**Kick-off: sidewalk delivery robot**

Grocers want to send single orders to homes near the shop without a van. We will build them a four-wheeled robot that drives itself on pavements, carries the shopping under a lid and opens only for the recipient. We build to order, about 60 a year, often for one shop at a time, so it must be easy to repair.

**Work**
- Payload 25 kg, at least 45 litres; loading edge no higher than 800 mm.
- 6 km/h, 4 hours per charge, 120 W average. The depots' chargers are for 36 V packs.
- Slopes of 15%, both ways. It must hold there without power, yet a dead robot must roll by hand.
- It turns round on a pavement 1.2 m wide.
- Each wheel takes knocks of three times its share of the laden weight, from below or from the side.
- Outdoors all year, IP44.

**Size**
- At most 900 mm long and 750 mm wide, everything included.
- At least 90 mm of ground clearance, even at its lowest.
- At most 55 kg empty: two people lift it into a van.
- A warning light at least 1 m above the ground.

**Safety**
- Bystanders and the control room can each stop all motion, whatever the computer does.
- The closing lid may press on a hand or arm with 150 N at most.

**Given by the software team**
- Three depth cameras, 124 × 29 × 26 mm: one ahead, two at the front corners.
- Four fisheye cameras, one facing each way.
- A computer of 112 × 108 × 50 mm.

**Making**
We have an assembly shop with a few machine tools. Suppliers nearby do moulding, casting, forging, printing, turning, milling, welding, sheet work, extrusion, plastics forming, coating, springs, gears and circuit boards.

## Design

**1. Loads first**

At the limits the robot weighs 55 + 25 = 80 kg, or 196 N a wheel. A knock is three times that, 590 N. My own mass estimate is 51 kg empty, 76 kg laden.

**2. Turn by skidding**

Steered front wheels need kingpins and swing room beside the chassis, and still can't turn on the spot. Four driven wheels on fixed headings can. The tyres' outer corners sweep a circle of 0.94 m.

The price is torque. With a track of 490, a wheelbase of 480 and a friction of 0.8, each wheel needs on average 0.8 × 196 N × 0.70 × 0.15 m = 16.5 N m at 80 kg, and 15.6 N m at 76 kg.

**3. Cargo above the chassis**

A box sunk between the wheels could be only about 280 mm wide, and would push battery and electronics upward. So a chassis 286 mm wide holds battery and power parts, the deck at 285 mm carries the computer, and the cargo liner starts at 382 mm. Its rim is at 691 mm. It tapers by 3° for forming and holds about 55 litres.

**4. A geared motor in each hub**

The motor, with an 18 mm stack, gives 0.9 N m. A direct drive of that diameter would need 16.5 / 0.9 × 18 = 330 mm of stack; the hub shell is 97 mm long. Stepped planets give 54/12 × 60/16 = 16.9 to 1.

- Motor: 0.9 N m rated, 1.8 peak. At the wheel, with 96% efficiency, 14.6 and 29 N m. A turn exceeds the rating, laden by 7% and at 80 kg by 13%, but is short; I estimate 26 N m where one diagonal carries most, close to the peak.
- A 15% slope needs (116 N + 16 N rolling) × 0.15 m / 4 = 5 N m.
- The motor's housing stands still, held by four M3 screws at 1.8 N m: about 12 kN × 0.13 × 33 mm = 51 N m by friction.
- The wheel runs on a 6003 bearing inboard, which locates it, and a floating 6903 outboard.
- A 0.6 N m brake on each rotor holds 10 N m at the wheel; 15% at 80 kg needs 4.4. The key's "push" position, or a service battery on the charging socket, opens all four.

**5. Each wheel on its own arm**

With four rigid wheels, uneven paving lifts one and takes its drive away. Each wheel therefore hangs on a 195 mm arm, milled from 6061 to 44 × 19 mm, with 43 mm of travel before the buffer. The payload sinks it about 9 mm.

- A tempered stainless pin turns in two polymer bushes in a housing on the chassis wall. A side knock at the ground, 179 mm along and 228 mm below the pin, gives 590 N × 0.29 m = 171 N m there. I estimate a pressure of about 115 MPa in the arm's boss, press fit included; the hoop stress, 105 MPa from the fit alone, has to be worked out for the knock.
- The strut sees 3 × 160 N (the weight above the suspension) × a lever ratio of 3.7 = 1.8 kN, 23 mm from the wall. Its stand-off needs a clamp of 13 kN to stay seated; an M8 screw at 25 N m gives 25 / (0.2 × 0.008) = 15.6 kN.
- A 6.35 mm plate doubles the 3.04 mm wall behind pivots and struts.

**6. Metal carries, plastic covers**

A plastic shell that also carried lid and mast would creep in the sun. Four aluminium posts carry a sheet ring frame instead. From it hang the camera band, latch and hinges; two stays take the lid drive's push to the rear posts. Four short posts carry the cargo floor, so the payload bypasses the tub.

**7. A lid that can't be pulled shut**

A lid of about 4 kg with its centre 0.36 m from the hinge gives 14 N m. An actuator that pulled it shut would add its own force to that. Mine only pushes: its foot sits in slots with 108 mm of travel, more than its 102 mm stroke and 3 mm overrun. A two-way spring strut carries most of the weight, leaving an estimated 3.5 to 5.6 N m toward shut on the level. If the lid is held up, the foot rises off a switch and the lid opens again.

A servo turns the latch claw, whose hook is round its pivot, so a pull on the lid doesn't turn it. A cord behind the belly plate opens it by hand.

**8. Stops that bypass the computer**

Two stop buttons and a radio relay lie in series. Any of them cuts the drive contactor, the controllers' torque, the lid and the latch, and lets the brakes close. The control room's heartbeat reaches the relay through the router.

**9. Power, cables and rain**

120 W × 4 h = 480 Wh, so I take a 36 V, 600 Wh pack. It slides out with the rear panel and plugs itself in. Motor cables leave through the hollow axles and follow the arms to plugs on the chassis. Camera cables run down between tub and liner. Collars round the ring frame's openings, a hollow lid seal, gaskets and duckbill drains are meant to keep water out of the electronics.

**Making, at 60 a year**

- Chassis, deck, frames, the grab bars' brackets: 5052 sheet, laser-cut and folded where needed. Most share one 3.04 mm gauge, with inside bend radii of one thickness.
- Brackets: 304 sheet, bare in the damp, with clinch nuts where a spanner can't reach.
- Hub shells, covers, motor housings, pivot housings: turned 6061, with related seats cut in one chucking.
- Axles: turned 42CrMo4, nickel-plated.
- Wheels: A356, sand-cast with drafted spokes and a solid rim, then turned.
- Tub, lid skin, liner, lamp strips: vacuum-formed ASA, with draft and rounded edges.
- Camera band: PA12 powder print, since each camera needs its own pocket and angle; in eight sections, to fit the printer. Moulds don't pay at this volume.
- Heat sinks, side panels: sawn extrusions.
- Bought: motors, gears, brakes, bearings, struts, actuator, servo, battery, controllers, cameras, tyres.

**Assembly and service**

1. Weld the chassis; fit dock, side panels, front grab bar, pivot housings, heat sinks and controllers.
2. Build each motor and wheel on the bench, then mount it on its arm. The axle nut goes on before the strut.
3. Push the arms' pins home, bolt the struts' upper ends, plug in the motors.
4. Fit the belly plate with contactor, fuses and converter, then the deck with electronics and posts.
5. Add tub and lid drive.
6. Build ring frame, hinges, latch and band on the bench; screw them to the posts.
7. Pin the lid drive and plug in the band's cables. Screw down the cargo floor, which covers their sockets, and drop in the liner. Set the lid on its arms while latched, then bond on its skin.
8. Add mast, battery and rear grab bar.

The belly plate gives access to the power parts and front controllers. The lid skin is bonded, so its adhesive must be cut to replace it.

**Check against the brief**

- Payload: met when spread over the cargo floor, which sees 13.8 N m / 600 mm³ = 23 MPa at three times 25 kg. A compact 25 kg crate in the middle bends it far more: in 2.28 mm sheet with windows, one 200 mm long would give 36.8 N m / 130 mm³ = 283 MPa, and 5052-H32 yields at 193. So the floor has no windows and is cut from the 3.04 mm gauge, for 0.55 kg more. Against one side the crate stands on two posts, and half the floor's width may have to carry it, with 36.8 N m / 300 mm³ = 123 MPa: to be tested.
- Volume, 55 litres; loading edge, 691 mm: met.
- Length, 780 mm over the tyres and about 880 at worst, with the buffers squeezed and the lid open: met. Width, 679 mm from lid edge to beacon, but about 810 when a side wind blows out the pennant's 150 mm fly: missed until that is cut to 85 mm.
- Turning circle, 0.94 m, or 0.96 with the buffers squeezed: met for room. The torque comes close to the motors' peak, so turning at full weight on rough paving is to be tested.
- Clearance, about 100 mm under the belly drain with the buffers squeezed, against 90: not shown until the tyres' flattening at that load is taken off.
- Light, 1.19 m: met.
- Mass, 51 kg estimated: to be weighed. The chassis's sheet edges could cut or slip from the hand, so each end has a grab bar, cut from the posts' 19 mm round bar, for 55 kg × 9.81 / 2 = 270 N. It stands 50 mm off its panel on two brackets, whose outer screws are 60 mm apart and see 135 N × 50 / 60 = 113 N. The rear brackets sit under the rear panel's own six screws, so that the bar comes off before the battery.
- 6 km/h: 1,790 rpm of the motor's 2,200 at 36 V. To be tested on a nearly empty battery, where little is left. It needs at least 1,790 / 2,200 × 36 = 29 V, so the pack must cut off above that.
- 4 hours at 120 W: 600 / 120 = 5 h on paper; to be tested.
- 36 V charging: met in voltage, by a 36 V pack; its socket takes 5 A, so the depots must be asked for their chargers' current and plug.
- Cameras and computer: met; each has its seat.
- Opening only for the recipient: the latch is drawn, but how it knows them isn't; to be settled with the software team.
- Repair: battery and power parts come out by six and ten screws, but a wheel needs its strut off first and the lid skin is bonded; to be tested.
- Slope: driving straight and holding met; turning and lid closing there to be tested. A loaded wheel may need 26 + 4 = 30 N m to turn there, over the peak of 29, so the controllers' 14 A limit must be raised.
- Rolling by hand: about 40 N estimated on the level; to be tested. On 15% the open brakes leave 116 − 40 = 76 N to hold back, so the key must return from "push" by a spring, and the service battery needs a button that must be held down.
- Knocks: to be tested at arms and struts.
- IP44: to be tested; the band's 0.5 mm seams have no seal in the model yet, and need one.
- Frost and summer heat: open; charging in the cold and the computer's 35 W in the closed tub have to be calculated.
- Lid force: about 110 N estimated at the rear edge, nose down on 15%; to be tested.
- Stops: both provided, response to be tested. With one button, at the right rear corner, someone in front would have to walk round. So a second one sits in the band's front, between the middle camera and the right corner camera, sunk in a dish that keeps it out of their view.

Two more weak spots. Repeated turns when laden ask 15.6 N m of motors rated for 14.6, so heat sets the limit: how many may follow each other must be known before release. At peak torque the axle's key presses on the aluminium arm with up to 29 N m / 8.5 mm / 18 mm² = 190 MPa, so the axle nut must stay tight; its tightening torque is still to be set.

design.py (build123d, millimetres) builds the pieces and their assembly, and ends with product, the parts list, where each made piece names the folder of its shop programs. Its other words: bodies: what moves as one, the first standing still; joins: how the copies of a body hold; joints: a tree, each at 0 in the pose drawn; stops: copies that meet at the end of a range; loops: pins that close a linkage; couples: gears, screws, belts and cables; rolls: how it runs on the floor; springs: their two ends; cables: drawn only; order: each copy with the way it comes from, and how far; show: about six seconds of the product at work; along: threaded on before the wire is fixed; carries: the load of its use; yearly: how many are made in a year; spec: the ratings, loads, sizes and flows of such a product; drives: what moves each axis; tools: tool points with their payload; tolerances: datums, sizes and fits that matter, by piece. Part 1 of 5:

FILE: design.py
"""Four-wheeled sidewalk delivery robot. The front is -y, its left side +x, the origin on the ground amid the wheels."""

import functools
import math

from build123d import *


UP, DOWN = (Align.CENTER, Align.CENTER, Align.MIN), (Align.CENTER, Align.CENTER, Align.MAX)
SHEET = 3.04
PITCH = {2: 0.4, 3: 0.5, 4: 0.7, 5: 0.8, 6: 1.0, 8: 1.25, 10: 1.5}
CLEAR = {3: 3.4, 4: 4.5, 5: 5.5, 6: 6.6, 8: 8.4}
CLINCH = {5: (6.4, 8.7, 2), 6: (8.7, 11, 4)}  # shank, body, height
PILOT = {2.9: 2.3, 4.2: 3.4}  # holes for tapping screws in nylon

# Running gear
TRACK, WHEELBASE, TYRE_R = 490, 480, 150
ARM_L, ARM_W, ARM_T, ARM_ANGLE, ARM_IN = 195, 44, 19, 23.5, 177
ARM_DROOP, ARM_SWING = 2.5, 11  # degrees of travel below and above the empty robot's ride height
ARM_OUT = ARM_IN + ARM_T
PIVOT_Y = WHEELBASE / 2 - ARM_L * math.cos(math.radians(ARM_ANGLE))
PIVOT_Z = TYRE_R + ARM_L * math.sin(math.radians(ARM_ANGLE))
EAR_AT, EAR_R, EAR_BLEND = 32, 10, 12  # the strut's ear, above the axle
STRUT_L, STRUT_ANGLE = 145, 36
EYE_D, EYE_BORE, EYE_W, EYE_PLAY, EYE_GAP = 22, 14, 10, 0.4, 6  # the strut's bushed eyes, and their gap to the arm
STRUT_BOSS_D, EYE_SHOULDER, STRUT_WASHER = 22, 18, (8.4, 21, 4)
STRUT_X = ARM_IN - EYE_GAP - EYE_W / 2
PIN_D, BUSH_D, BUSH_COLLAR, BUSH_L = 18, 20, 26, 17
ARM_BOSS, PIN_HEAD, PIN_PROUD = (43, 10.5), (26, 28), 0.5  # the pin's head is pressed into a boss on the arm, and its shoulder runs on the bush
PIN_POCKET = (10, 14)  # drilled into the head, for the air that it shuts into the arm's blind bore
PIVOT_SEAL = (BUSH_COLLAR, 2)  # a greased O-ring, squeezed to 1.5 between boss and housing
HOUSING_D, HOUSING_RING = 44, 12
SPIGOT_D, SPIGOT_L, HOUSING_PCD = 26, 31, 36
PIN_PLAY, PIN_LOCK_AT, PIN_GROOVE = 0.2, 4, (23, 4.15)  # a set screw from below keeps the pin in the arm
PIVOT_PLATE, PIVOT_PLATE_EARS = (184, 60, 6.35), (300, 9, 46)  # doubles the wall behind pivots and struts
RECEPTACLE_AT, RECEPTACLE_THREAD, MOTOR_CABLE_D = 75, 16, 7  # the motor's plug, along the arm at half travel

# Wheel and hub, along the axle from the tyre's middle, outward
BEAD_R, RIM_R, RIM_HALF, RIM_INSIDE, WELL_R = 101.5, 110, 20, 16.5, 98  # ETRTO 50-203
SPOKES, SPOKE_W, SPOKE_HALF, FORK_R, FORK_W, FORK_ANGLE, SPOKE_DRAFT = 5, 16, 6, 74, 6.5, 14, 5
HUB_D, COLLAR_D, COLLAR_HALF = 88, 97, 8
HUB_IN, HUB_OUT, SHELL_IN, SHELL_OUT = -47, 68, -39, 58
SHELL_D, COVER_T, COVER_PCD, COVER_SCREWS, DOME_D, DOME_FACE_D, CAP_D = 87.6, 3, 82, 5, 75, 63, 33
SHELL_BORE, SEAT_D, GROOVE_D, GROOVE_W, CAP_SEAT_D = 74, 76, 73.6, 2, 26
COVER_GROOVES = (-37.5, 54.8)  # for O-rings 73 x 1.5
TREAD_PITCHES = 34
AXLE_D, AXLE_BORE, AXLE_END, AXLE_HEAD_D, AXLE_HEAD_T = 17, 8.5, -80, 28, 2.5
AXLE_THREAD, AXLE_PITCH, NUT_D, NUT_FLATS, NUT_L = 16, 1.5, 36, 32, 15
KEY_W, KEY_L, KEY_DEPTH = 5, 14, 3  # DIN 6885 key 5 x 5 x 14
ARM_FACE, ARM_BACK = ARM_OUT - TRACK / 2, ARM_IN - TRACK / 2
KEY_AT = (ARM_FACE + ARM_BACK) / 2 + 2
SLEEVE_D, SEAL_W = 22, 5
INNER_BEARING, INNER_AT = (17, 35, 10), -40.5  # 6003
OUTER_BEARING, STUB_AT, END_FLOAT = (17, 30, 7), 58.5, 0.3  # 6903, the floating bearing: its inner ring stands still under the load and slides on its greased stub
OUTER_AT = STUB_AT + END_FLOAT
ROTOR_BEARING, ROTOR_BEARINGS_AT = (10, 19, 5), (0.5, 34)  # 6800
SEAT_GRIP, ROTOR_GRIP = 0.02, 0.01  # the outer rings' interference in aluminium
CAN_D, STATOR_D, GAP_D, ROTOR_BORE, STACK, STACK_AT = 72, 60, 43, 33, 18, 11
BELL_BACK, BELL_FLOOR, SHIELD_BACK, BELL_END, CAN_START, SHIELD_FRONT, CAN_FLOOR, CAN_END = -29.5, -23, -0.5, 1, 3.5, 5, 34, 40
TIE_PCD, TIES, LEAD_R, LEAD_HOLE = 66, 4, 27, 4.2
PHASE_D, THERMISTOR_D, PHASE_ANGLES, THERMISTOR_ANGLE = 1.8, 1.2, (0, 120, 240), 205  # each phase wire (1 mm2) and the thermistor's lead has a hole of its own
BRAKE_D, BRAKE_L, BRAKE_PCD, BRAKE_BORE, BRAKE_FLAT, ENCODER_T, SHAFT_END = 48, 14, 42, 8, 3.5, 4, -14
# Stepped planets: the sun drives their large wheels, and their pinions drive the ring
MODULE, SUN_TEETH, PLANET_TEETH, GEAR_AT, GEAR_W = 0.6, 12, 54, 40.5, 5
RING_MODULE, PINION_TEETH, RING_TEETH, RING_AT, RING_W = 0.9, 16, 60, 46.5, 7
ORBIT = MODULE * (SUN_TEETH + PLANET_TEETH) / 2
SHIFT = 0.4  # of sun, pinions and ring, and against it of the large wheels; it leaves the pinions a rim of 1.2 tooth depths over their bore
SUN_SHANK, SUN_AT, SUN_W = (6, 11), 39.6, 6.4  # the sun's tips, 8.9 across, pass the rotor's bearing; the rotor's shaft ends under it, clear of the planets
PLANET_PIN, PLANET_CAGE, CAGE_AT = (5, 23.8), (8, 10), 43.3  # needle cage K 5 x 8 x 10
PLANET_WASHER, PLANET_PLAY = (5.1, 10, 0.5), 0.2
CARRIER_D, CARRIER_AT, CARRIER_T = 51.6, RING_AT + RING_W + PLANET_PLAY + PLANET_WASHER[2], 3.8
PILLAR_BORE, PILLAR_PCD, PILLAR_THREAD, PLANET_ROOM, CARRIER_SLOT = 33, 44, 11.5, 17.2, (7.938, 1.7)  # the carrier is screwed to three pillars of the can, between the planets
SUN_PIN, SUN_PIN_AT = (2, 12), 32.25
MAGNET = (6, 2.5)  # for the encoder

# Chassis
CHASSIS_HALF, CHASSIS_Z, CHASSIS_TOP, CHASSIS_FLANGE = 143, 172, 282, 30
NOSE_LOW, NOSE_HIGH, TAIL_Y = -223, -290, 297
WALL_IN, FLOOR_Z, DECK_Z = CHASSIS_HALF - SHEET, CHASSIS_Z + SHEET, CHASSIS_TOP + SHEET
STRUT_BOSS_L, STRUT_SPACER_L = STRUT_X - (EYE_W + EYE_PLAY) / 2 - CHASSIS_HALF, EYE_GAP - EYE_PLAY / 2
DECK_BOLT_X, DECK_BOLT_Y, TUB_BOLT_Y = 126, (-125, 125), (-250, 0, 250)
SINK_Y, SINK_Z, SINK_ENDS, SINK_H, SINK_BASE, SINK_FIN, SINK_FINS = 204, 248, (-54, 46), 42, 4, (2, 6), 6  # the strut's lower screw passes the outer end while the buffer is squeezed
SIDE_PANEL, SIDE_RIB, SIDE_RIBS = (224, 96, 1.5), (3, 1), 12  # the ribbed panel round the pivots; a rib's width and height
BREATHER_AT = 104  # up the nose panel
GASKET_T, GASKET_STOP = 3, (5.3, 10, 2)  # foam, squeezed down to a spacer round each screw
GASKET_HOLE = GASKET_STOP[1] - 0.4  # it keeps the spacer in place
PANEL_Y = TAIL_Y + SHEET + GASKET_STOP[2]
PANEL_SCREWS = [(x, z) for x in (-121, 121) for z in (188, 218, 248)]
GRAB_OUT, GRAB_R, GRAB_UP, GRAB_SCREWS = 50, 14, 55, (-30, 0, 30)  # the grab bars: off their panel, radius of the brackets' ends, height up the nose panel, screws of each bracket
BATTERY_SCREWS = [(x, z) for x in (-55, 55) for z in (195, 237)]
KEY_SWITCH, CHARGE_SOCKET = (0, 261, 19), (-42, 261, 12)  # x, z, thread
BATTERY = (200, 200, 70)
TRAY_Y, TRAY_LEG, TRAY_PLAY, BATTERY_LEAD_IN = (100, 290), 22, 0.5, 3
BATTERY_Z = FLOOR_Z + SHEET
# The pack plugs itself into a floating dock on a tab at the tray's end
DOCK_NOSE, DOCK_BODY, DOCK_FLANGE, DOCK_SCREWS, DOCK_SHROUD, DOCK_BACK, DOCK_GAP, DOCK_FLOAT = (44, 16, 11), (52, 24), (78, 3), 66, 12, 14, 1, 1
DOCK_TAB_W, DOCK_Y, DOCK_Z = 84, PANEL_Y - BATTERY[1] - DOCK_GAP - DOCK_SHROUD - DOCK_FLANGE[1], BATTERY_Z + 45
PANEL_SOCKET, PANEL_SOCKET_AT = (60, 14, 18), (-20, -62)  # on top of the pack, for the leads of key switch and charging socket
BELLY_OPENING, BELLY_Y, BELLY_LAP, BELLY_Z = (204, 246, 6), -62, 21, CHASSIS_Z - GASKET_STOP[2]  # the service hatch in the floor
BELLY_DRAIN, DRAIN_D, DRAIN_LIP, DRAIN_BILL = (0, -112), 10, (2, 1), 9
BELLY_PITCH = (BELLY_OPENING[0] + BELLY_LAP) / 2, (BELLY_OPENING[1] + BELLY_LAP) / 3
BELLY_SCREWS = [(i * BELLY_PITCH[0], BELLY_Y + j * BELLY_PITCH[1]) for i in (-1, 0, 1) for j in (-1.5, -0.5, 0.5, 1.5) if i or abs(j) > 1]

# Body: flat sides, bowed ends and round corners
HALF_W, HALF_L, CORNER_R, END_R = 308, 375, 90, 700
CORNER_X = HALF_W - CORNER_R
CORNER_Y = HALF_L - END_R + math.sqrt((END_R - CORNER_R) ** 2 - CORNER_X**2)
END_ANGLE = math.degrees(math.acos(CORNER_X / (END_R - CORNER_R)))
TUB_TOP, WALL_Z, ARCH_Z, TUB_DRAFT, CHIN_ANGLE, TUB_EDGE = 603, 350, 371, 1, 44, 10
BELLY_X, BELLY_ANGLE, ARCH_X, ARCH_Y, ARCH_R, ARCH_BLEND = 178, 30, 150, 70, 30, 14
TUB_WALL, LID_WALL, LINER_WALL = 2.8, 2.6, 2.4  # as formed
HATCH, TUB_SLEEVE = (216, 570, 12), (6.2, 9)  # the opening over the deck; the sleeves that its screws clamp
SCUPPER_X, SCUPPER_Y, SCUPPER_W, SUMP_D = (104, 158), 40, 6.35, 16  # slots in the tub's floor lead water off the deck
DECK_EAR = (172, 30)  # it closes each slot from below, beyond the chassis, and holds its drain valve
STRIP_Z, STRIP_T, STRIP_W, STRIP_R, STRIP_CORNER = (301, 345), 2.9, 424, 693, 8
STRIP_TIP, STRIP_TIP_R = (188, -276), 26
BAND_TOP, BAND_WALL, BAND_RECESS = 679, 6, 3
BAND_LIP, LIP_INSET, LIP_T, LIP_LEAD = 10, 5, 3, (1.8, 4)  # inside the tub's rim, with 2 of room for the forming and the cold
BAND_GAP, BAND_GASKET = 4.5, (4.5, 6)  # foam under the band, into which the tub's rim presses
FRONT_SEAM, REAR_SEAM, NOSE_SEAM, TAIL_SEAM, SEAM = -72, 243, 165, 188, 0.5  # nose and tail seams: to fit the printer
FRONT_RECESS, REAR_RECESS = (-80, 615, 674), (260, 618, 669)  # where it starts, bottom, top
RECESS_SILL, RECESS_RAMP = 7, 76  # height of their sloped lower edges, angle of their ends
RING_TOP = BAND_TOP + SHEET
LID_Z, LID_SHOULDER, LID_CROWN, LID_OVERHANG, LID_DRAFT, LID_EDGE = 685, 715, 783, 10, 3, 12
INNER_LID_Z, INNER_LID_T, INNER_LID_GAP, LID_BEAD = 700, 3, 1, (4.5, 3)  # a bead of adhesive sealant closes the gap to the skirt
LID_TAPE, LID_TAPE_AT = (12, 615, 1.1), (90, -30)
LID_BLOCK, LID_BLOCK_X, LID_BLOCK_Y = (36, 50, 3), 282, (-170, 0, 170)  # the skin's crown is bonded down on these
INNER_LID_TOP = INNER_LID_Z + INNER_LID_T
LID_FRAME_Z, LID_FRAME = INNER_LID_TOP + LID_TAPE[2], (200, 680, 18, 2.28)
LINER, LINER_FLANGE, LINER_DRAFT, LINER_Z = (420, 480, 45), 17, 3, 382
LINER_GAP, LINER_GASKET = 2, (3.5, 6, 3)  # foam under the liner's flange: from the liner's wall, width, height
CARGO_FLOOR = (390, 450, SHEET)
POST_D, POST_X, LONG_POST_Y, SHORT_POST_Y, POST_THREAD = 19.05, 92, 268, 150, 16
SHORT_POST_L, LONG_POST_L = LINER_Z - CARGO_FLOOR[2] - DECK_Z, BAND_TOP - DECK_Z
DECK_GROMMET, DECK_COLLAR = (0, -218, 44), 12  # its collar keeps water on the deck out of the chassis

# Cameras, lamps and speaker
DEPTH_CAMERA, DEPTH_Z, DEPTH_SCREWS, DEPTH_SUNK = (124, 29, 26), 661, 95, 22
SCOOP_ANGLE, SCOOP_DEPTH, SCOOP_W, SCOOP_Z = 40, 36, 162, 632
FISHEYE_Z, SIDE_CAMERA_Y, FRONT_CAMERA_ANGLE, FISHEYE_D, FISHEYE_SEAT, FISHEYE_SCREWS = 646, -166, 9.5, 22, 14, 34
HEAD_LAMP_Z, HEAD_LAMP_ANGLE, HEAD_LAMP_INSET, TAIL_LAMP_Z, TAIL_LAMP_ANGLE, TAIL_LAMP_INSET = 323, 6, 43, 646, 11, 4.2
LENS = (78, 24, 2)
LAMP_BOARD, LAMP_SCREWS, HEAD_LAMP_SEAT, TAIL_LAMP_SEAT = (95, 24, 1.6), 86, 6, 10
CAMERA_PLUG, FISHEYE_GROOVE = (16, 10), (24.4, 2.2)
SEAL_LEAD, SEAL_LEAD_ANGLE = 1.5, 20  # the lead-in for a fisheye's O-ring, in the band and on the lens barrel
SEAL_LEAD_RISE = SEAL_LEAD * math.tan(math.radians(SEAL_LEAD_ANGLE))
CAMERA_GASKET, CAMERA_GASKET_W, CAMERA_GASKET_SUNK = (118, 25, 2), 4, 1.4  # round a depth camera's plug and screws
CAMERA_DRAIN, CAMERA_DRAINS = (4, 1.2), 60  # two grooves let rain out from under it
LAMP_BLOCK, LAMP_CUT, LAMP_CUT_AT = (98, 30), (110, 36, 6.5), 12
LAMP_WINDOW, LAMP_WINDOW_AT = (80, 23, 4), 13.5  # in the black strip, seen from below
LAMP_BROW, LAMP_BROW_AT, LAMP_BROW_Z = (80, 27, 4), 15.5, 334.5  # a flat in place of a feather edge over the window
SPEAKER_Y, SPEAKER_Z, SPEAKER_D = 95, 642, 40
STOP_ANGLE, STOP_Z, STOP_SUNK, STOP_DISH, STOP_WALL = 45, 643, 23, (56, 42), 3  # each stop button stands in a dish: one in the band's right rear corner, one in its front
FRONT_STOP_ANGLE = 9.4  # midway between two of the band's screws

# Mast
MAST_X, MAST_Z, MAST_LEAN, MAST_SPLAY, MOUNT_Z, MOUNT_D, MOUNT_L = 332, 640, 12, 1, 630, 44, 37
MOUNT_SCREWS = [(-15, 3), (15, 3), (0, -13)]
MAST_BRACKET, MAST_BRACKET_SCREWS = (80, 19, 60), (50, (17, 50))  # ties the mount to the ring frame: width, drop below the mount, reach
ROD_D, ROD_BORE, ROD_START, ROD_END, FERRULE_D, FERRULE_L = 8, 5, 43, 545, 12.7, 93
PENNANT_AT, PENNANT, PENNANT_T = 385, (145, 150, 20), 0.5  # hoist, fly, rise of the tip
BEACON_AT, BEACON_D, BEACON_BASE_L, BEACON_LENS_L, BEACON_CAP_L, BEACON_BORE = 531, 36, 28, 36, 10, 31

# Lid hinges, actuator and latch
HINGE_X, HINGE_Y, HINGE_Z, LID_SWING = 60, 356, 620, 80  # so far back that the inner lid stays 15 or more from the ring frame's edge
NECK, HUB_R, CRANK_R, CRANK_W, CRANK_ANGLE = (76, 98), 8.5, 80, 24, 226
FOOT_Y, FOOT_W, FOOT_SCREWS, FOOT_WASHER = (290, 334), 31, (298, 326), (5.3, 15, 1)
FOOT_HOLE, FOOT_SCREW_AT = 17, 21  # from the leg's outer face
LID_SLIDE, LID_SETTING = 14, 1  # the lid slides so far back onto the claw, and is set to seal and latch in holes that are larger all round
BRACKET_Y, BRACKET_FOOT, BRACKET_SCREWS = (302, 350), 26, (312, 340)
BUSH_FLANGE, HINGE_PLAY, CROSS_PIN_D, SHOULDER_D, SHOULDER_THREAD = 1, 0.1, 9.525, 6, 11
REAR_POST_X, STAY_Z, STAY_TAB, STAY_SCREW_HOLE = 78, 420, 20, 6  # each pivot bracket runs down as a stay, and is screwed to the front of a rear post
ACTUATOR_Y, ACTUATOR_Z, CLEVIS_Y, CLEVIS_W, CLEVIS_SCREWS = 296, 342, (236, 280), 40, (244, 268)
CLEVIS_PIN_D, RELIEF, ANCHOR_Z = 6.35, 108, 301  # if the lid is held up, the actuator's foot rises in slots that are longer than its stroke
FOOT_SWITCH_AT, FOOT_SWITCH_SCREWS = (-6, -15), 9.5  # from the actuator's pin
LATCH_Y, LATCH_Z, CLAW_R, CLAW_TOP, CLAW_SWING, DRIVE_PIN_R, DRIVE_PIN_ANGLE = -292, 635, 32, 40, 45, 18.5, 54
RELEASE_R, RELEASE_ANGLE, CORD_HOLE, KNOB_D, KNOB_Z = 26, 22, 6, 16, 266  # a cord on the claw's tail ends in the chassis, behind the belly plate
STRIKER_W, STRIKER_TIP, STRIKER_WINDOW, STRIKER_SCREWS = 36, (24, 24, 14), (12, 13), 20  # its tip: height, width, length of the taper
GUIDE, GUIDE_Y, GUIDE_FLARE, LATCH_FOOT_W, LATCH_SCREWS = (STRIKER_W + 2, 24), -6, 5, 20, 46
NECK_SLOT, NECK_SLOT_Y = (7, 66), 308
COLLAR_H, COLLAR_SPIGOT, COLLAR_WALL = 7, 1.5, 3  # a collar round each opening in the ring frame keeps the rain out
SERVO_X, SERVO_CASE, SERVO_AXIS, SERVO_HOLES = 24, (40.4, 20), 10.1, (49.5, 10)  # standard servo
ANTENNA, LID_SWITCH = (140, -298), (-55, -300)

# Bought electrics: length, width, height, and where each stands (x, y)
EAR, EAR_T = 7, 3
CONTROLLER, CONTROLLER_SOCKET = (66, 46, 24), 2.5
FLOOR_UNITS = {
    "Contactor": ((46, 42, 44), (60, -150)), "Distribution block": ((86, 36, 26), (-40, -150)), "Converter": ((120, 70, 30), (0, -60)), "Fuse holder": ((64, 24, 22), (-38, 22)), "Precharge unit": ((40, 26, 20), (58, 22)),
}
DECK_UNITS = {"Computer": ((112, 108, 50), (0, 8)), "Camera hub": ((112, 40, 20), (0, 100)), "Router": ((84, 52, 24), (0, 188)), "Inertial unit": ((24, 24, 12), (75, -228)), "Radio stop receiver": ((44, 40, 20), (-68, -228))}
SAFETY_BOARD, SAFETY_Y, SAFETY_HOLES, STANDOFF_L = (140, 90, 1.6), -122, (130, 80), 10
PLUG_ROWS = (("supply", "drives", "contactor", "stop button", "radio stop", "lid switch", "servo"), ("computer", "actuator", "right head lamp", "left head lamp", "right tail lamp", "left tail lamp", "beacon"))
PLUG_PITCH, PLUG_Y = 17, 38
SAFETY_PLUGS = {name: ((k - 3) * PLUG_PITCH, way * PLUG_Y) for way, row in zip((-1, 1), PLUG_ROWS) for k, name in enumerate(row)}
SAFETY_PLUGS |= {"contactor": (-15, -PLUG_Y), "pack volts": (61, -2), "foot switch": (60, 12)}


def polar(r, angle):
    return r * math.cos(math.radians(angle)), r * math.sin(math.radians(angle))


def circle_of(d, count, first=0):
    return [polar(d / 2, first + k * 360 / count) for k in range(count)]


def both(x, y):
    return [(sx * x, sy * y) for sx in (1, -1) for sy in (-1, 1)]


def frame(origin, x_dir, z_dir):
    return Plane(origin, x_dir, z_dir).location


def spot(place, x=0, y=0, z=0):
    return (place * Pos(x, y, z)).position


def on_end(way, angle, inset, z):
    """A place on the bowed front (-1) or rear (1): z looks out of the body, y up."""
    s, c = polar(1, angle)[::-1]
    return frame((s * (END_R - inset), way * (HALF_L - END_R + c * (END_R - inset)), z), (-way * c, s, 0), (s, way * c, 0))


def on_side(side, y, z, inset=0):
    return frame((side * (HALF_W - inset), y, z), (0, side, 0), (side, 0, 0))


def on_corner(side, way, angle, inset, z):
    s, c = polar(1, angle)[::-1]
    return frame((side * (CORNER_X + s * (CORNER_R - inset)), way * (CORNER_Y + c * (CORNER_R - inset)), z), (-way * c, side * s, 0), (side * s, way * c, 0))


def on_tail(x, y, z):
    return frame((x, y, z), (-1, 0, 0), (0, 1, 0))


# The four corners: left front, left rear, right front, right rear
CORNERS = both(1, 1)
CORNER_NAMES = ("left front", "left rear", "right front", "right rear")
ALONG, DROP = polar(1, ARM_ANGLE)
ARMS = [frame((0, sy * PIVOT_Y, PIVOT_Z), (0, sy * ALONG, -DROP), (sx, 0, 0)) for sx, sy in CORNERS]
HOUSINGS = [frame((sx * CHASSIS_HALF, sy * PIVOT_Y, PIVOT_Z), (0, 1, 0), (sx, 0, 0)) for sx, sy in CORNERS]
AXLES = [arm * Pos(ARM_L, 0, TRACK / 2) for arm in ARMS]
WHEELS = [frame((sx * TRACK / 2, sy * WHEELBASE / 2, TYRE_R), (0, 0, -1), (sx, 0, 0)) for sx, sy in CORNERS]
STRUT_RUN, STRUT_RISE = polar(1, STRUT_ANGLE)
STRUTS = [frame(spot(arm, ARM_L, sx * sy * EAR_AT, STRUT_X), (0, -sy * STRUT_RUN, STRUT_RISE), (sx, 0, 0)) for arm, (sx, sy) in zip(ARMS, CORNERS)]
STRUT_TOP = spot(STRUTS[1], STRUT_L)
STRUT_DROOP, STRUT_BUMP = (abs(STRUT_L - (spot(ARMS[1] * Rot(0, 0, angle), ARM_L, EAR_AT, STRUT_X) - STRUT_TOP).length) for angle in (-ARM_DROOP, ARM_SWING))
RECEPTACLES = [arm * Rot(0, 0, sx * sy * (ARM_SWING - ARM_DROOP) / 2) * Pos(RECEPTACLE_AT, 0, CHASSIS_HALF) for arm, (sx, sy) in zip(ARMS, CORNERS)]
SINKS = [frame((sx * CHASSIS_HALF, sy * SINK_Y, SINK_Z), (0, sy, 0), (sx, 0, 0)) for sx, sy in CORNERS]
CONTROLLERS = [frame((sx * WALL_IN, sy * SINK_Y, SINK_Z), (0, -sy, 0), (-sx, 0, 0)) for sx, sy in CORNERS]
UNITS = {name: (size, Pos(*at, z)) for units, z in ((FLOOR_UNITS, BELLY_Z), (DECK_UNITS, DECK_Z)) for name, (size, at) in units.items()}
SAFETY = Pos(0, SAFETY_Y, DECK_Z + STANDOFF_L)
DOCK = on_tail(0, DOCK_Y, DOCK_Z)
DECK_DRAINS = [(side * SCUPPER_X[1], SCUPPER_Y) for side in (1, -1)]

DEPTH_CAMERAS = [on_end(-1, 0, 5, DEPTH_Z), *[on_corner(side, -1, SCOOP_ANGLE, SCOOP_DEPTH, DEPTH_Z) for side in (1, -1)]]
FISHEYES = [on_end(-1, FRONT_CAMERA_ANGLE, 0, FISHEYE_Z), on_side(1, SIDE_CAMERA_Y, FISHEYE_Z), on_side(-1, SIDE_CAMERA_Y, FISHEYE_Z), on_end(1, 0, 0, FISHEYE_Z)]
HEAD_LAMPS = [on_end(-1, side * HEAD_LAMP_ANGLE, HEAD_LAMP_INSET, HEAD_LAMP_Z) for side in (1, -1)]
TAIL_LAMPS = [on_end(1, side * TAIL_LAMP_ANGLE, TAIL_LAMP_INSET, TAIL_LAMP_Z) for side in (1, -1)]
LAMPS = HEAD_LAMPS + TAIL_LAMPS
LAMP_BACKS = [lamp * Pos(0, 0, -seat - LAMP_BOARD[2]) for lamps, seat in ((HEAD_LAMPS, HEAD_LAMP_SEAT), (TAIL_LAMPS, TAIL_LAMP_SEAT)) for lamp in lamps]
SPEAKER = on_side(1, SPEAKER_Y, SPEAKER_Z, BAND_WALL)
STOP_BUTTONS = [on_corner(-1, 1, STOP_ANGLE, STOP_SUNK, STOP_Z), on_end(-1, -FRONT_STOP_ANGLE, STOP_SUNK, STOP_Z)]
MOUNT = on_side(1, 0, MOUNT_Z)
MAST = Pos(MAST_X, 0, MAST_Z) * Rot(-MAST_LEAN, MAST_SPLAY, 0)
BOSS_INSET, BOSS, GUSSET = 9.5, (10, 14), (5, 24, 55)  # of the band's screws; each boss has a gusset (thickness, reach, height) that bears under the ring frame
OVER_LAMPS = [on_end(1, side * 14, BOSS_INSET, BAND_TOP) for side in (1, -1)]
BOSSES = [
    place
    for side in (1, -1)
    for place in (
        *[on_end(-1, side * angle, BOSS_INSET, BAND_TOP) for angle in (6.2, 12.6, 14.8)],
        *[on_side(side, y, BAND_TOP, BOSS_INSET) for y in (-205, -90, -54, 50, 140, 225)],
        *[on_corner(side, 1, angle, BOSS_INSET, BAND_TOP) for angle in (78, 12)],
        on_end(1, side * 3, BOSS_INSET, BAND_TOP),
    )
]
BAND_SCREWS = [spot(place, 0, SHEET) for place in BOSSES + OVER_LAMPS]
BEHIND_MOUNT = MOUNT * Pos(0, 0, -BAND_WALL) * Rot(0, 180, 0)
MAST_BOLTS = [spot(BEHIND_MOUNT, way * MAST_BRACKET_SCREWS[0] / 2, RING_TOP - MOUNT_Z, z) for z in MAST_BRACKET_SCREWS[1] for way in (-1, 1)]

HINGE = frame((0, HINGE_Y, HINGE_Z), (0, 1, 0), (1, 0, 0))
LATCH = frame((0, LATCH_Y, LATCH_Z), (0, 1, 0), (1, 0, 0))
CRANK = spot(HINGE, *polar(CRANK_R, CRANK_ANGLE))
ACTUATOR_FOOT = Vector(0, ACTUATOR_Y, ACTUATOR_Z)
ACTUATOR = frame(ACTUATOR_FOOT, (1, 0, 0), CRANK - ACTUATOR_FOOT)
ACTUATOR_L = (CRANK - ACTUATOR_FOOT).length
CRANK_OPEN = spot(HINGE, *polar(CRANK_R, CRANK_ANGLE - LID_SWING))
ACTUATOR_STROKE = (CRANK_OPEN - ACTUATOR_FOOT).length - ACTUATOR_L
ANCHOR, CHEEK_PITCH = Vector(0, ACTUATOR_Y, ANCHOR_Z), CLEVIS_W - SHEET
LID_STRUT = frame(ANCHOR - Vector(CHEEK_PITCH, 0, 0), (1, 0, 0), CRANK - ANCHOR)
LID_STRUT_L = (CRANK - ANCHOR).length
LID_STRUT_STROKE = (CRANK_OPEN - ANCHOR).length - LID_STRUT_L
# The shoulder screws of the two hinges and the claw: each stands on the piece that it is fast in, and z runs toward its head
PIVOT_GAP = BUSH_FLANGE + HINGE_PLAY
PIVOTS = [*[frame((side * (HINGE_X + SHEET / 2), HINGE_Y, HINGE_Z), (0, side, 0), (side, 0, 0)) for side in (1, -1)], LATCH * Pos(0, 0, -SHEET / 2 - PIVOT_GAP)]
BRACKET_X = HINGE_X + SHEET / 2 + PIVOT_GAP
SERVO = frame((SERVO_X, LATCH_Y, LATCH_Z), (0, 1, 0), (-1, 0, 0))
SERVO_MIDDLE = SERVO_AXIS - SERVO_CASE[0] / 2
SERVO_SCREWS = [(SERVO_MIDDLE + x, y) for x, y in both(SERVO_HOLES[0] / 2, SERVO_HOLES[1] / 2)]
STRIKER = frame((0, LATCH_Y + SHEET / 2, LATCH_Z), (1, 0, 0), (0, -1, 0))
RELEASE = spot(LATCH, *polar(RELEASE_R, RELEASE_ANGLE))
STAY_FACE = LONG_POST_Y - POST_D / 2 - SHEET
BRACKET_BOLTS = [Vector(side * (BRACKET_X + FOOT_HOLE), y, RING_TOP) for side in (1, -1) for y in BRACKET_SCREWS]
LATCH_BOLTS = [spot(PIVOTS[2], GUIDE_Y + way * LATCH_SCREWS / 2, RING_TOP - LATCH_Z, -FOOT_HOLE) for way in (-1, 1)]
SERVO_BOLTS = [Vector(SERVO_X + FOOT_HOLE, LATCH_Y + SERVO_MIDDLE + way * 20, RING_TOP) for way in (-1, 1)]
RING_BOLTS = BRACKET_BOLTS + LATCH_BOLTS + SERVO_BOLTS + MAST_BOLTS
FOOT_BOLTS = [(x - SHEET / 2 + FOOT_SCREW_AT, y) for x in (HINGE_X, -HINGE_X) for y in FOOT_SCREWS]
STRIKER_BOLTS = [(way * STRIKER_SCREWS / 2, STRIKER.position.Y - FOOT_HOLE) for way in (-1, 1)]


def ears(size):
    """The two screw holes of a cased unit."""
    return [(way * (size[0] / 2 + EAR), 0) for way in (-1, 1)]


def unit_holes(units):
    return [(at[0] + x, at[1] + y) for size, at in units.values() for x, y in ears(size)]


def turned(profile):
    """The half section (radius, z) of a turned piece."""
    with BuildSketch(Plane.XZ) as section:
        Polygon(*profile, align=None)
    return section.sketch


def bent(plane, outside, t=SHEET):
    """The section of a strip that bends to the left at each corner of its outside line; the inside radius is one thickness."""
    points = [Vector(*p) for p in outside]
    lefts = [(b - a).normalized().rotate(Axis.Z, 90) for a, b in zip(points, points[1:])]
    inside = [p + shift * t for p, shift in zip(points, [lefts[0], *[a + b for a, b in zip(lefts, lefts[1:])], lefts[-1]])]
    with BuildSketch(plane) as section:
        with BuildLine():
            for (here, *corners, end), radius in ((points, 2 * t), (inside, t)):
                for corner, before, after in zip(corners, lefts, lefts[1:]):
                    Line(here, corner + after * radius)
                    here = corner + before * radius
                    RadiusArc(corner + after * radius, here, -radius)
                Line(here, end)
            Line(points[0], inside[0])
            Line(points[-1], inside[-1])
        make_face()
    return section.sketch


def tap_drill_depth(size, depth):
    return depth + 3 * PITCH[size]


def blind_thread(size, depth):
    """A tapped hole from z = 0 down, with its core hole and the drill's point."""
    core, deep = (size - PITCH[size]) / 2, tap_drill_depth(size, depth)
    with BuildPart() as hole:
        revolve(turned([(0, 0), (size / 2, 0), (size / 2, -depth), (core, -depth), (core, -deep), (0, -deep - 0.6 * core)]), Axis.Z)
    return hole.part


# ---- Wheel and hub drive ----

RIM_CHANNEL = [(RIM_R, RIM_INSIDE), (BEAD_R, RIM_INSIDE), (BEAD_R, 9), (WELL_R, 5)]
RIM_BELLY = [(93, 0), (94.5, 8), (97.5, 16), (101, RIM_HALF)]
RIM_EDGE, SPOKE_ROOT = 1, 4


def spoke_web():
    """Five forked spokes, drafted both ways from the middle plane, each with a flute down its stem."""
    tip = Vector(*polar(WELL_R - 1.5, FORK_ANGLE))
    crotch = Vector(FORK_R, SPOKE_W / 2 - FORK_W / 2)
    side = (tip - crotch).normalized().rotate(Axis.Z, 90) * (FORK_W / 2)
    half = [Vector(HUB_D / 2 + 1.5, SPOKE_W / 2), Vector(FORK_R - 1.3, SPOKE_W / 2), tip + side, tip - side, Vector(FORK_R + 5, 4)]
    with BuildPart() as spoke:
        with BuildSketch():
            Polygon(*[(p.X, -p.Y) for p in half], *[(p.X, p.Y) for p in half[::-1]], align=None)
        extrude(amount=SPOKE_HALF, taper=SPOKE_DRAFT)
        with BuildSketch(Plane.XY.offset(SPOKE_HALF)):
            with Locations(((COLLAR_D / 2 + 2 + FORK_R) / 2, 0)):
                Rectangle(FORK_R - COLLAR_D / 2 - 2, 7)
        extrude(amount=-2.5, taper=15, mode=Mode.SUBTRACT)
        mirror(about=Plane.XY)
    with BuildPart() as web:
        with PolarLocations(0, SPOKES):
            add(spoke.part)
    return web.part


COLLAR_FACE = [(COLLAR_D / 2 - 0.5, -COLLAR_HALF), (COLLAR_D / 2, 0), (COLLAR_D / 2 - 0.5, COLLAR_HALF)]
COLLAR_PROFILE = [*COLLAR_FACE, (HUB_D / 2 + 0.5, COLLAR_HALF), (HUB_D / 2, COLLAR_HALF - 0.5), (HUB_D / 2, 0.5 - COLLAR_HALF), (HUB_D / 2 + 0.5, -COLLAR_HALF)]
RIM_SIDE = [*RIM_BELLY, (RIM_R - RIM_EDGE, RIM_HALF), (RIM_R, RIM_HALF - RIM_EDGE), *RIM_CHANNEL]
RIM_PROFILE = [*RIM_SIDE, *[(r, -z) for r, z in RIM_SIDE[:0:-1]]]


def spider(collar):
    """The spokes, blended into a collar of that section."""
    with BuildPart() as centre:
        revolve(turned(collar), Axis.Z)
        add(spoke_web())
        roots = [e for e in centre.edges() if abs(math.hypot((e @ 0.5).X, (e @ 0.5).Y) - COLLAR_D / 2) < 0.6 and abs((e @ 0.5).Z) < SPOKE_HALF and abs((e @ 0 - e @ 1).Z) > 1]
        fillet(roots, SPOKE_ROOT)
    return centre.part


def make_spoked_wheel():
    with BuildPart() as wheel:
        add(spider(COLLAR_PROFILE))
        revolve(turned(RIM_PROFILE), Axis.Z)
        with Locations(VALVE):
            Cylinder(VALVE_D / 2, 12, mode=Mode.SUBTRACT)
    return wheel.part


VALVE_D = 8.5  # for a Schrader valve
VALVE_STEM, VALVE_RISE, VALVE_BEND, VALVE_REACH, VALVE_CAP = 6, 15, 7, 20, (8.4, 10)  # bent outward, so that a pump's chuck goes on beside the hub
VALVE = frame((-RIM_BELLY[0][0], 0, 0), (0, 1, 0), (1, 0, 0))


def tube_valve():
    base = RIM_BELLY[0][0] - BEAD_R - 1
    with BuildPart() as valve:
        revolve(turned([(0, base), (VALVE_D / 2, base), (VALVE_D / 2, 2), (VALVE_STEM / 2, 5), (0, 5)]), Axis.Z)
        with BuildLine(Plane.YZ) as stem:
            FilletPolyline((0, 5), (0, VALVE_RISE), (VALVE_REACH, VALVE_RISE), radius=VALVE_BEND)
        with BuildSketch(Plane.XY.offset(5)):
            Circle(VALVE_STEM / 2)
        sweep(path=stem.line)
        with Locations(Location((0, VALVE_REACH, VALVE_RISE), (-90, 0, 0))):
            Cylinder(VALVE_CAP[0] / 2, VALVE_CAP[1], align=UP)
    return valve.part


def make_tyre():
    """With its inner tube and valve."""
    with BuildPart() as tyre:
        with BuildSketch(Plane.XZ):
            with BuildLine():
                Polyline((RIM_R + 0.3, -RIM_INSIDE), (BEAD_R, -RIM_INSIDE), (BEAD_R, RIM_INSIDE), (RIM_R + 0.3, RIM_INSIDE), (RIM_R + 0.3, RIM_HALF + 1))
                ThreePointArc((RIM_R + 0.3, RIM_HALF + 1), (125, 26.5), (139, 21))
                ThreePointArc((139, 21), (TYRE_R - 4, 0), (139, -21))
                ThreePointArc((139, -21), (125, -26.5), (RIM_R + 0.3, -RIM_HALF - 1))
                Line((RIM_R + 0.3, -RIM_HALF - 1), (RIM_R + 0.3, -RIM_INSIDE))
            make_face()
            with Locations((123.5, 0)):
                Ellipse(18, 22, mode=Mode.SUBTRACT)  # the air in its tube
        revolve(axis=Axis.Z)
        centre = [(143, -5), (TYRE_R - 0.3, -4.5), (TYRE_R, 0), (TYRE_R - 0.3, 4.5), (143, 5)]
        flank = [(143, 7), (149.2, 8), (146.8, 16.5), (140, 15)]
        shoulder = [(138.5, 17.5), (145, 20), (141.5, 25.5), (134, 28), (131, 23.5)]
        step = 360 / TREAD_PITCHES
        blocks = []
        for row, turn in ((centre, 0), (flank, 0.5), (shoulder, 0)):
            for way in (1,) if row is centre else (1, -1):
                block = revolve(turned([(r, way * z) for r, z in row]), Axis.Z, 0.58 * step, mode=Mode.PRIVATE)
                blocks += [block.rotate(Axis.Z, (k + turn - 0.29) * step) for k in range(TREAD_PITCHES)]
        add(blocks)
        with Locations(VALVE):
            add(tube_valve())
    return tyre.part


SHELL_LAND = HUB_D / 2 + 0.05  # shrunk into the wheel's collar
SHELL_PROFILE = [
    (SEAT_D / 2 + 0.5, SHELL_IN), (SHELL_D / 2, SHELL_IN), (SHELL_D / 2, -COLLAR_HALF - 4), (46, -COLLAR_HALF - 2), (46, -COLLAR_HALF),
    (SHELL_LAND, -COLLAR_HALF), (SHELL_LAND, COLLAR_HALF), (SHELL_D / 2, COLLAR_HALF + 1), (SHELL_D / 2, SHELL_OUT),
    (SEAT_D / 2 + 0.5, SHELL_OUT), (SEAT_D / 2, SHELL_OUT - 1), (SEAT_D / 2, RING_AT), (SHELL_BORE / 2, RING_AT),
    (SHELL_BORE / 2, SHELL_IN + 6), (SEAT_D / 2, SHELL_IN + 6), (SEAT_D / 2, SHELL_IN + 1),
]
COVER_HOLES, COVER_THREAD = circle_of(COVER_PCD, COVER_SCREWS, 36), 8


def make_hub_shell():
    with BuildPart() as shell:
        revolve(turned(SHELL_PROFILE), Axis.Z)
        for z, flip in ((SHELL_OUT, 0), (SHELL_IN, 180)):
            with Locations(*[Pos(x, y, z) * Rot(flip, 0, 0) for x, y in COVER_HOLES]):
                add(blind_thread(3, COVER_THREAD), mode=Mode.SUBTRACT)
    return shell.part


COVER_SPIGOT = SEAT_D / 2 - 0.025
INNER_SEAT, INNER_END = (INNER_BEARING[1] - SEAT_GRIP) / 2, INNER_AT + INNER_BEARING[2]
INNER_COVER_PROFILE = [
    (18, HUB_IN), (DOME_FACE_D / 2, HUB_IN), (DOME_D / 2, HUB_IN + 3), (DOME_D / 2, SHELL_IN - COVER_T), (SHELL_D / 2 - 0.5, SHELL_IN - COVER_T), (SHELL_D / 2, SHELL_IN - COVER_T + 0.5),
    (SHELL_D / 2, SHELL_IN), (COVER_SPIGOT, SHELL_IN), (COVER_SPIGOT, SHELL_IN + 4.6), (COVER_SPIGOT - 0.4, SHELL_IN + 5), (22, SHELL_IN + 5), (21, INNER_END),
    (18, INNER_END), (INNER_SEAT, INNER_END - 0.5), (INNER_SEAT, INNER_AT), (15.5, INNER_AT), (15.5, HUB_IN + SEAL_W), (17.5, HUB_IN + SEAL_W), (17.5, HUB_IN + 0.8),
]
OUTER_SEAT, OUTER_END = (OUTER_BEARING[1] - SEAT_GRIP) / 2, OUTER_AT + OUTER_BEARING[2]
OUTER_COVER_PROFILE = [
    (34.5, SHELL_OUT - 4.3), (COVER_SPIGOT - 0.4, SHELL_OUT - 4.3), (COVER_SPIGOT, SHELL_OUT - 3.9), (COVER_SPIGOT, SHELL_OUT), (SHELL_D / 2, SHELL_OUT), (SHELL_D / 2, SHELL_OUT + COVER_T - 0.5),
    (SHELL_D / 2 - 0.5, SHELL_OUT + COVER_T), (DOME_D / 2, SHELL_OUT + COVER_T), (DOME_D / 2, HUB_OUT - 3), (DOME_D / 2 - 1, HUB_OUT - 2), (DOME_FACE_D / 2, HUB_OUT - 2), (DOME_FACE_D / 2, HUB_OUT - 0.5),
    (DOME_FACE_D / 2 - 0.5, HUB_OUT), (CAP_SEAT_D / 2, HUB_OUT), (CAP_SEAT_D / 2, OUTER_END), (OUTER_SEAT, OUTER_END), (OUTER_SEAT, STUB_AT + 1), (15.5, STUB_AT + 0.5), (34.5, STUB_AT + 0.5),
]


def hub_cover(profile, groove):
    with BuildPart() as cover:
        revolve(turned(profile), Axis.Z)
        revolve(turned([(GROOVE_D / 2, groove), (SEAT_D / 2, groove), (SEAT_D / 2, groove + GROOVE_W), (GROOVE_D / 2, groove + GROOVE_W)]), Axis.Z, mode=Mode.SUBTRACT)
        with Locations(*COVER_HOLES):
            Cylinder(CLEAR[3] / 2, 2 * HUB_OUT, mode=Mode.SUBTRACT)
    return cover.part


def make_inner_cover():
    return hub_cover(INNER_COVER_PROFILE, COVER_GROOVES[0])


def make_outer_cover():
    return hub_cover(OUTER_COVER_PROFILE, COVER_GROOVES[1])


CAP_PROFILE = [(0, -1.8), (CAP_SEAT_D / 2 - 0.4, -1.8), (CAP_SEAT_D / 2 - 0.04, -1.4), (CAP_SEAT_D / 2 - 0.04, 0), (CAP_D / 2, 0), (CAP_D / 2, 1.2), (CAP_D / 2 - 0.8, 2), (0, 2)]


def make_hub_cap():
    with BuildPart() as cap:
        revolve(turned(CAP_PROFILE), Axis.Z)
    return cap.part


AXLE_SEAT, AXLE_PRESS, AXLE_RELIEF = AXLE_D / 2 - 0.005, AXLE_D / 2 + 0.025, (13.8, 3)
RELIEF_AT, RELIEF_END = ARM_BACK, ARM_BACK + AXLE_RELIEF[1]
AXLE_KNURL = (INNER_END + 0.7, BELL_FLOOR - AXLE_HEAD_T)  # straight knurl, pressed into the brake bell
AXLE_PROFILE = [
    (AXLE_BORE / 2 + 1, AXLE_END), (AXLE_THREAD / 2 - 1.2, AXLE_END), (AXLE_THREAD / 2, AXLE_END + 1.2), (AXLE_THREAD / 2, RELIEF_END), (AXLE_SEAT, RELIEF_END + 0.6), (AXLE_SEAT, INNER_END + 0.2), (AXLE_PRESS, INNER_END + 0.7),
    (AXLE_PRESS, BELL_FLOOR - AXLE_HEAD_T), (AXLE_HEAD_D / 2, BELL_FLOOR - AXLE_HEAD_T), (AXLE_HEAD_D / 2, BELL_FLOOR), (AXLE_BORE / 2 + 1, BELL_FLOOR), (AXLE_BORE / 2, BELL_FLOOR - 1), (AXLE_BORE / 2, AXLE_END + 1),
]


def make_axle():
    with BuildPart() as axle:
        revolve(turned(AXLE_PROFILE), Axis.Z)
        revolve(turned([(AXLE_RELIEF[0] / 2, RELIEF_AT), (AXLE_D / 2, RELIEF_AT), (AXLE_D / 2, RELIEF_END), (AXLE_RELIEF[0] / 2, RELIEF_END)]), Axis.Z, mode=Mode.SUBTRACT)
        with BuildSketch(Plane.YZ.offset(KEY_DEPTH - AXLE_D / 2)):
            with Locations((0, KEY_AT)):
                SlotOverall(KEY_L, KEY_W, rotation=90)
        extrude(amount=-KEY_W, mode=Mode.SUBTRACT)
    return axle.part


def make_axle_key():
    with BuildPart() as key:
        with BuildSketch(Plane.YZ):
            SlotOverall(KEY_L, KEY_W, rotation=90)
        extrude(amount=-KEY_W)
    return key.part


SLEEVE_BORE = AXLE_D + 0.03
SLEEVE_PROFILE = [(SLEEVE_BORE / 2 + 0.3, ARM_FACE), (SLEEVE_D / 2, ARM_FACE), (SLEEVE_D / 2, INNER_AT - 1), (SLEEVE_D / 2 - 0.4, INNER_AT), (SLEEVE_BORE / 2 + 0.3, INNER_AT), (SLEEVE_BORE / 2, INNER_AT - 0.3), (SLEEVE_BORE / 2, ARM_FACE + 0.3)]


def make_seal_sleeve():
    with BuildPart() as sleeve:
        revolve(turned(SLEEVE_PROFILE), Axis.Z)
    return sleeve.part


NUT_PROFILE = [(AXLE_THREAD / 2, -NUT_L), (NUT_D / 2 - 1.5, -NUT_L), (NUT_D / 2, 1.5 - NUT_L), (NUT_D / 2, -0.5), (NUT_D / 2 - 0.5, 0), (AXLE_THREAD / 2, 0)]
NUT_FLAT_L = 8


def make_axle_nut():
    with BuildPart() as nut:
        revolve(turned(NUT_PROFILE), Axis.Z)
        with BuildSketch(Plane.XY.offset(-NUT_L)):
            Circle(NUT_D)
            RegularPolygon(NUT_FLATS / 2, 6, major_radius=False, mode=Mode.SUBTRACT)
        extrude(amount=NUT_FLAT_L, mode=Mode.SUBTRACT)
    return nut.part


CAN_BORE = STATOR_D / 2 + 0.025  # leaves the stator its bond line
TIE_HOLES, TIE_THREAD, BRAKE_HOLES, PLANETS = circle_of(TIE_PCD, TIES, 45), 9, circle_of(BRAKE_PCD, 3, 60), circle_of(2 * ORBIT, 3)
LEAD_HOLES = [polar(LEAD_R, angle) for angle in (*PHASE_ANGLES, THERMISTOR_ANGLE)]

BELL_PROFILE = [
    (AXLE_D / 2 + 0.3, INNER_END), (11, INNER_END), (11, BELL_BACK), (CAN_D / 2, BELL_BACK), (CAN_D / 2, BELL_END), (CAN_BORE + 0.4, BELL_END), (CAN_BORE, BELL_END - 0.4), (CAN_BORE, BELL_FLOOR),
    (AXLE_HEAD_D / 2 + 0.3, BELL_FLOOR), (AXLE_HEAD_D / 2 + 0.3, BELL_FLOOR - AXLE_HEAD_T), (AXLE_D / 2 + 0.5, BELL_FLOOR - AXLE_HEAD_T), (AXLE_D / 2, BELL_FLOOR - AXLE_HEAD_T - 0.5), (AXLE_D / 2, INNER_END + 0.3),
]


def make_brake_bell():
    with BuildPart() as bell:
        revolve(turned(BELL_PROFILE), Axis.Z)
        with Locations(*TIE_HOLES):
            Cylinder(CLEAR[3] / 2, 2 * HUB_OUT, mode=Mode.SUBTRACT)
    return bell.part


ROTOR_SEAT, REAR_END = (ROTOR_BEARING[1] - ROTOR_GRIP) / 2, ROTOR_BEARINGS_AT[0] + ROTOR_BEARING[2]
SHIELD_PROFILE = [
    (8, SHIELD_BACK), (STATOR_D / 2 - 0.3, SHIELD_BACK), (STATOR_D / 2, SHIELD_BACK + 0.3), (STATOR_D / 2, BELL_END), (CAN_D / 2, BELL_END), (CAN_D / 2, CAN_START), (STATOR_D / 2, CAN_START), (STATOR_D / 2, SHIELD_FRONT - 0.3),
    (STATOR_D / 2 - 0.3, SHIELD_FRONT), (14, SHIELD_FRONT), (13, REAR_END), (ROTOR_SEAT + 0.4, REAR_END), (ROTOR_SEAT, REAR_END - 0.4), (ROTOR_SEAT, ROTOR_BEARINGS_AT[0] - 0.2), (8, ROTOR_BEARINGS_AT[0] - 0.2),
]


def make_end_shield():
    with BuildPart() as shield:
        revolve(turned(SHIELD_PROFILE), Axis.Z)
        for holes, d in ((TIE_HOLES, CLEAR[3]), (BRAKE_HOLES, 3), (LEAD_HOLES, LEAD_HOLE)):
            with Locations(*holes):
                Cylinder(d / 2, 2 * HUB_OUT, mode=Mode.SUBTRACT)
    return shield.part


FRONT_END = ROTOR_BEARINGS_AT[1] + ROTOR_BEARING[2]
CAN_PROFILE = [
    (CAN_BORE + 0.4, CAN_START), (CAN_D / 2, CAN_START), (CAN_D / 2, CAN_END - 1.5), (CAN_D / 2 - 1.5, CAN_END), (CARRIER_D / 2, CAN_END), (CARRIER_D / 2, CARRIER_AT), (PILLAR_BORE / 2, CARRIER_AT), (PILLAR_BORE / 2, CAN_END),
    (8, CAN_END), (8, FRONT_END), (ROTOR_SEAT, FRONT_END), (ROTOR_SEAT, CAN_FLOOR + 0.4), (ROTOR_SEAT + 0.4, CAN_FLOOR),
    (STATOR_D / 2 - 1.5, CAN_FLOOR), (STATOR_D / 2 - 1.5, STACK_AT + STACK), (CAN_BORE, STACK_AT + STACK), (CAN_BORE, CAN_START + 0.4),
]
PIN_SEAT = PLANET_PIN[0] - 0.02  # reamed under size for the planets' pins
PILLARS, CARRIER_TOP = circle_of(PILLAR_PCD, 3, 60), CARRIER_AT + CARRIER_T


def make_motor_can():
    with BuildPart() as can:
        revolve(turned(CAN_PROFILE), Axis.Z)
        with BuildSketch(Plane.XY.offset(CAN_END)):
            with Locations(*PLANETS):
                Circle(PLANET_ROOM)
        extrude(amount=CARRIER_AT - CAN_END, mode=Mode.SUBTRACT)
        with Locations(*PLANETS):
            Cylinder(PIN_SEAT / 2, 2 * HUB_OUT, mode=Mode.SUBTRACT)
        with Locations(*[Pos(x, y, CARRIER_AT) for x, y in PILLARS]):
            add(blind_thread(4, PILLAR_THREAD), mode=Mode.SUBTRACT)
        with Locations(*[Pos(x, y, CAN_START) * Rot(180, 0, 0) for x, y in TIE_HOLES]):
            add(blind_thread(3, TIE_THREAD), mode=Mode.SUBTRACT)
    return can.part


STUB_SEAT = OUTER_BEARING[0] / 2 - 0.01  # a sliding seat, so that the outer cover goes on by hand
CARRIER_PROFILE = [
    (0, CARRIER_AT), (CARRIER_D / 2 - 0.2, CARRIER_AT), (CARRIER_D / 2, CARRIER_AT + 0.2), (CARRIER_D / 2, CARRIER_TOP), (10, CARRIER_TOP), (10, STUB_AT),
    (STUB_SEAT, STUB_AT), (STUB_SEAT, OUTER_END - 1), (STUB_SEAT - 0.5, OUTER_END - 0.5), (0, OUTER_END - 0.5),
]


def make_planet_carrier():
    width, deep = CARRIER_SLOT
    with BuildPart() as carrier:
        revolve(turned(CARRIER_PROFILE), Axis.Z)
        for holes, d in ((PLANETS, PIN_SEAT), (PILLARS, CLEAR[4])):
            with Locations(*holes):
                Cylinder(d / 2, 2 * HUB_OUT, mode=Mode.SUBTRACT)
        with BuildSketch(Plane.XY.offset(CARRIER_TOP)):  # for the screws' heads
            with PolarLocations((PILLAR_PCD + width) / 2, 3, start_angle=60):
                SlotCenterToCenter(width, width)
        extrude(amount=-deep, mode=Mode.SUBTRACT)
    return carrier.part


JOURNAL, MAGNET_SEAT, ROTOR_AT = ROTOR_BEARING[0] / 2, ROTOR_BORE / 2 - 0.02, STACK_AT - 2
ROTOR_SHAFT_PROFILE = [
    (0, SHAFT_END), (BRAKE_BORE / 2 - 0.4, SHAFT_END), (BRAKE_BORE / 2 - 0.015, SHAFT_END + 0.4), (BRAKE_BORE / 2 - 0.015, ROTOR_BEARINGS_AT[0] - 0.5), (JOURNAL - 0.4, ROTOR_BEARINGS_AT[0] - 0.5), (JOURNAL, ROTOR_BEARINGS_AT[0]), (JOURNAL, REAR_END),
    (6, REAR_END), (6, ROTOR_AT - 1.5), (18, ROTOR_AT - 1.5), (18, ROTOR_AT), (MAGNET_SEAT, ROTOR_AT), (MAGNET_SEAT, STACK_AT + STACK + 1), (MAGNET_SEAT - 0.5, STACK_AT + STACK + 1.5), (6, STACK_AT + STACK + 1.5),
    (6, CAN_FLOOR), (JOURNAL, CAN_FLOOR), (JOURNAL, SUN_AT - 0.5), (JOURNAL - 0.5, SUN_AT), (0, SUN_AT),
]
SUN_SEAT, BRAKE_FLAT_L = (SUN_SHANK[0] - 0.02, SUN_SHANK[1] + 2), 12
SUN_PIN_SEAT, SUN_PIN_PLACE = SUN_PIN[0] - 0.02, frame((0, -SUN_PIN[1] / 2, SUN_PIN_AT), (1, 0, 0), (0, 1, 0))


def make_rotor_shaft():
    with BuildPart() as shaft:
        revolve(turned(ROTOR_SHAFT_PROFILE), Axis.Z)
        with Locations((0, 0, SUN_AT)):
            Cylinder(SUN_SEAT[0] / 2, SUN_SEAT[1], align=DOWN, mode=Mode.SUBTRACT)
        with Locations((BRAKE_FLAT + 2, 0, SHAFT_END)):
            Box(4, BRAKE_BORE, BRAKE_FLAT_L, align=UP, mode=Mode.SUBTRACT)  # drives the brake's disc
        with Locations(SUN_PIN_PLACE):
            Cylinder(SUN_PIN_SEAT / 2, SUN_PIN[1], align=UP, mode=Mode.SUBTRACT)
    return shaft.part


def tube_of(bore, outside, low, high):
    return turned([(bore / 2, low), (outside / 2, low), (outside / 2, high), (bore / 2, high)])


def make_stator():
    with BuildPart() as stator:
        revolve(tube_of(GAP_D, STATOR_D, 0, STACK), Axis.Z)
        with PolarLocations(GAP_D / 2, 12):
            Box(2.4, 1.2, STACK, align=UP, mode=Mode.SUBTRACT)
    return stator.part


def make_windings():
    with BuildPart() as windings:
        for z in (-4, STACK):
            revolve(tube_of(GAP_D + 2.6, STATOR_D - 5, z, z + 4), Axis.Z)
        for z in (-4, STACK + 4):
            with Locations((0, 0, z)):
                with PolarLocations(25, 12, start_angle=15):
                    Box(8, 1, 6, mode=Mode.SUBTRACT)  # between the coils
    return windings.part


def make_rotor():
    with BuildPart() as rotor:
        revolve(tube_of(ROTOR_BORE, GAP_D - 1.2, -2, STACK + 2), Axis.Z)
        with PolarLocations(GAP_D / 2 - 0.6, 14):
            Box(4, 0.5, 3 * STACK, mode=Mode.SUBTRACT)  # between the magnets
    return rotor.part


BRAKE_DISC_R, ENCODER_D, ENCODER_AT = 18, 30, SHIELD_BACK - BRAKE_L - ENCODER_T / 2


def make_brake_body():
    with BuildPart() as body:
        revolve(turned([(7.5, 0), (BRAKE_D / 2, 0), (BRAKE_D / 2, -BRAKE_L), (7.5, -BRAKE_L), (7.5, -5.2), (BRAKE_DISC_R + 0.5, -5.2), (BRAKE_DISC_R + 0.5, -1.8), (7.5, -1.8)]), Axis.Z)
        with Locations(*BRAKE_HOLES):
            Cylinder(1.6, BRAKE_L, align=DOWN, mode=Mode.SUBTRACT)
    return body.part


def make_brake_disc():
    with BuildPart() as disc:
        revolve(turned([(0, -2), (BRAKE_DISC_R, -2), (BRAKE_DISC_R, -5), (7, -5), (7, -11), (0, -11)]), Axis.Z)
        with BuildSketch():
            Circle(BRAKE_BORE / 2)
            with Locations((BRAKE_FLAT + 2.02, 0)):
                Rectangle(4, BRAKE_BORE, mode=Mode.SUBTRACT)
        extrude(amount=-BRAKE_L, mode=Mode.SUBTRACT)
    return disc.part
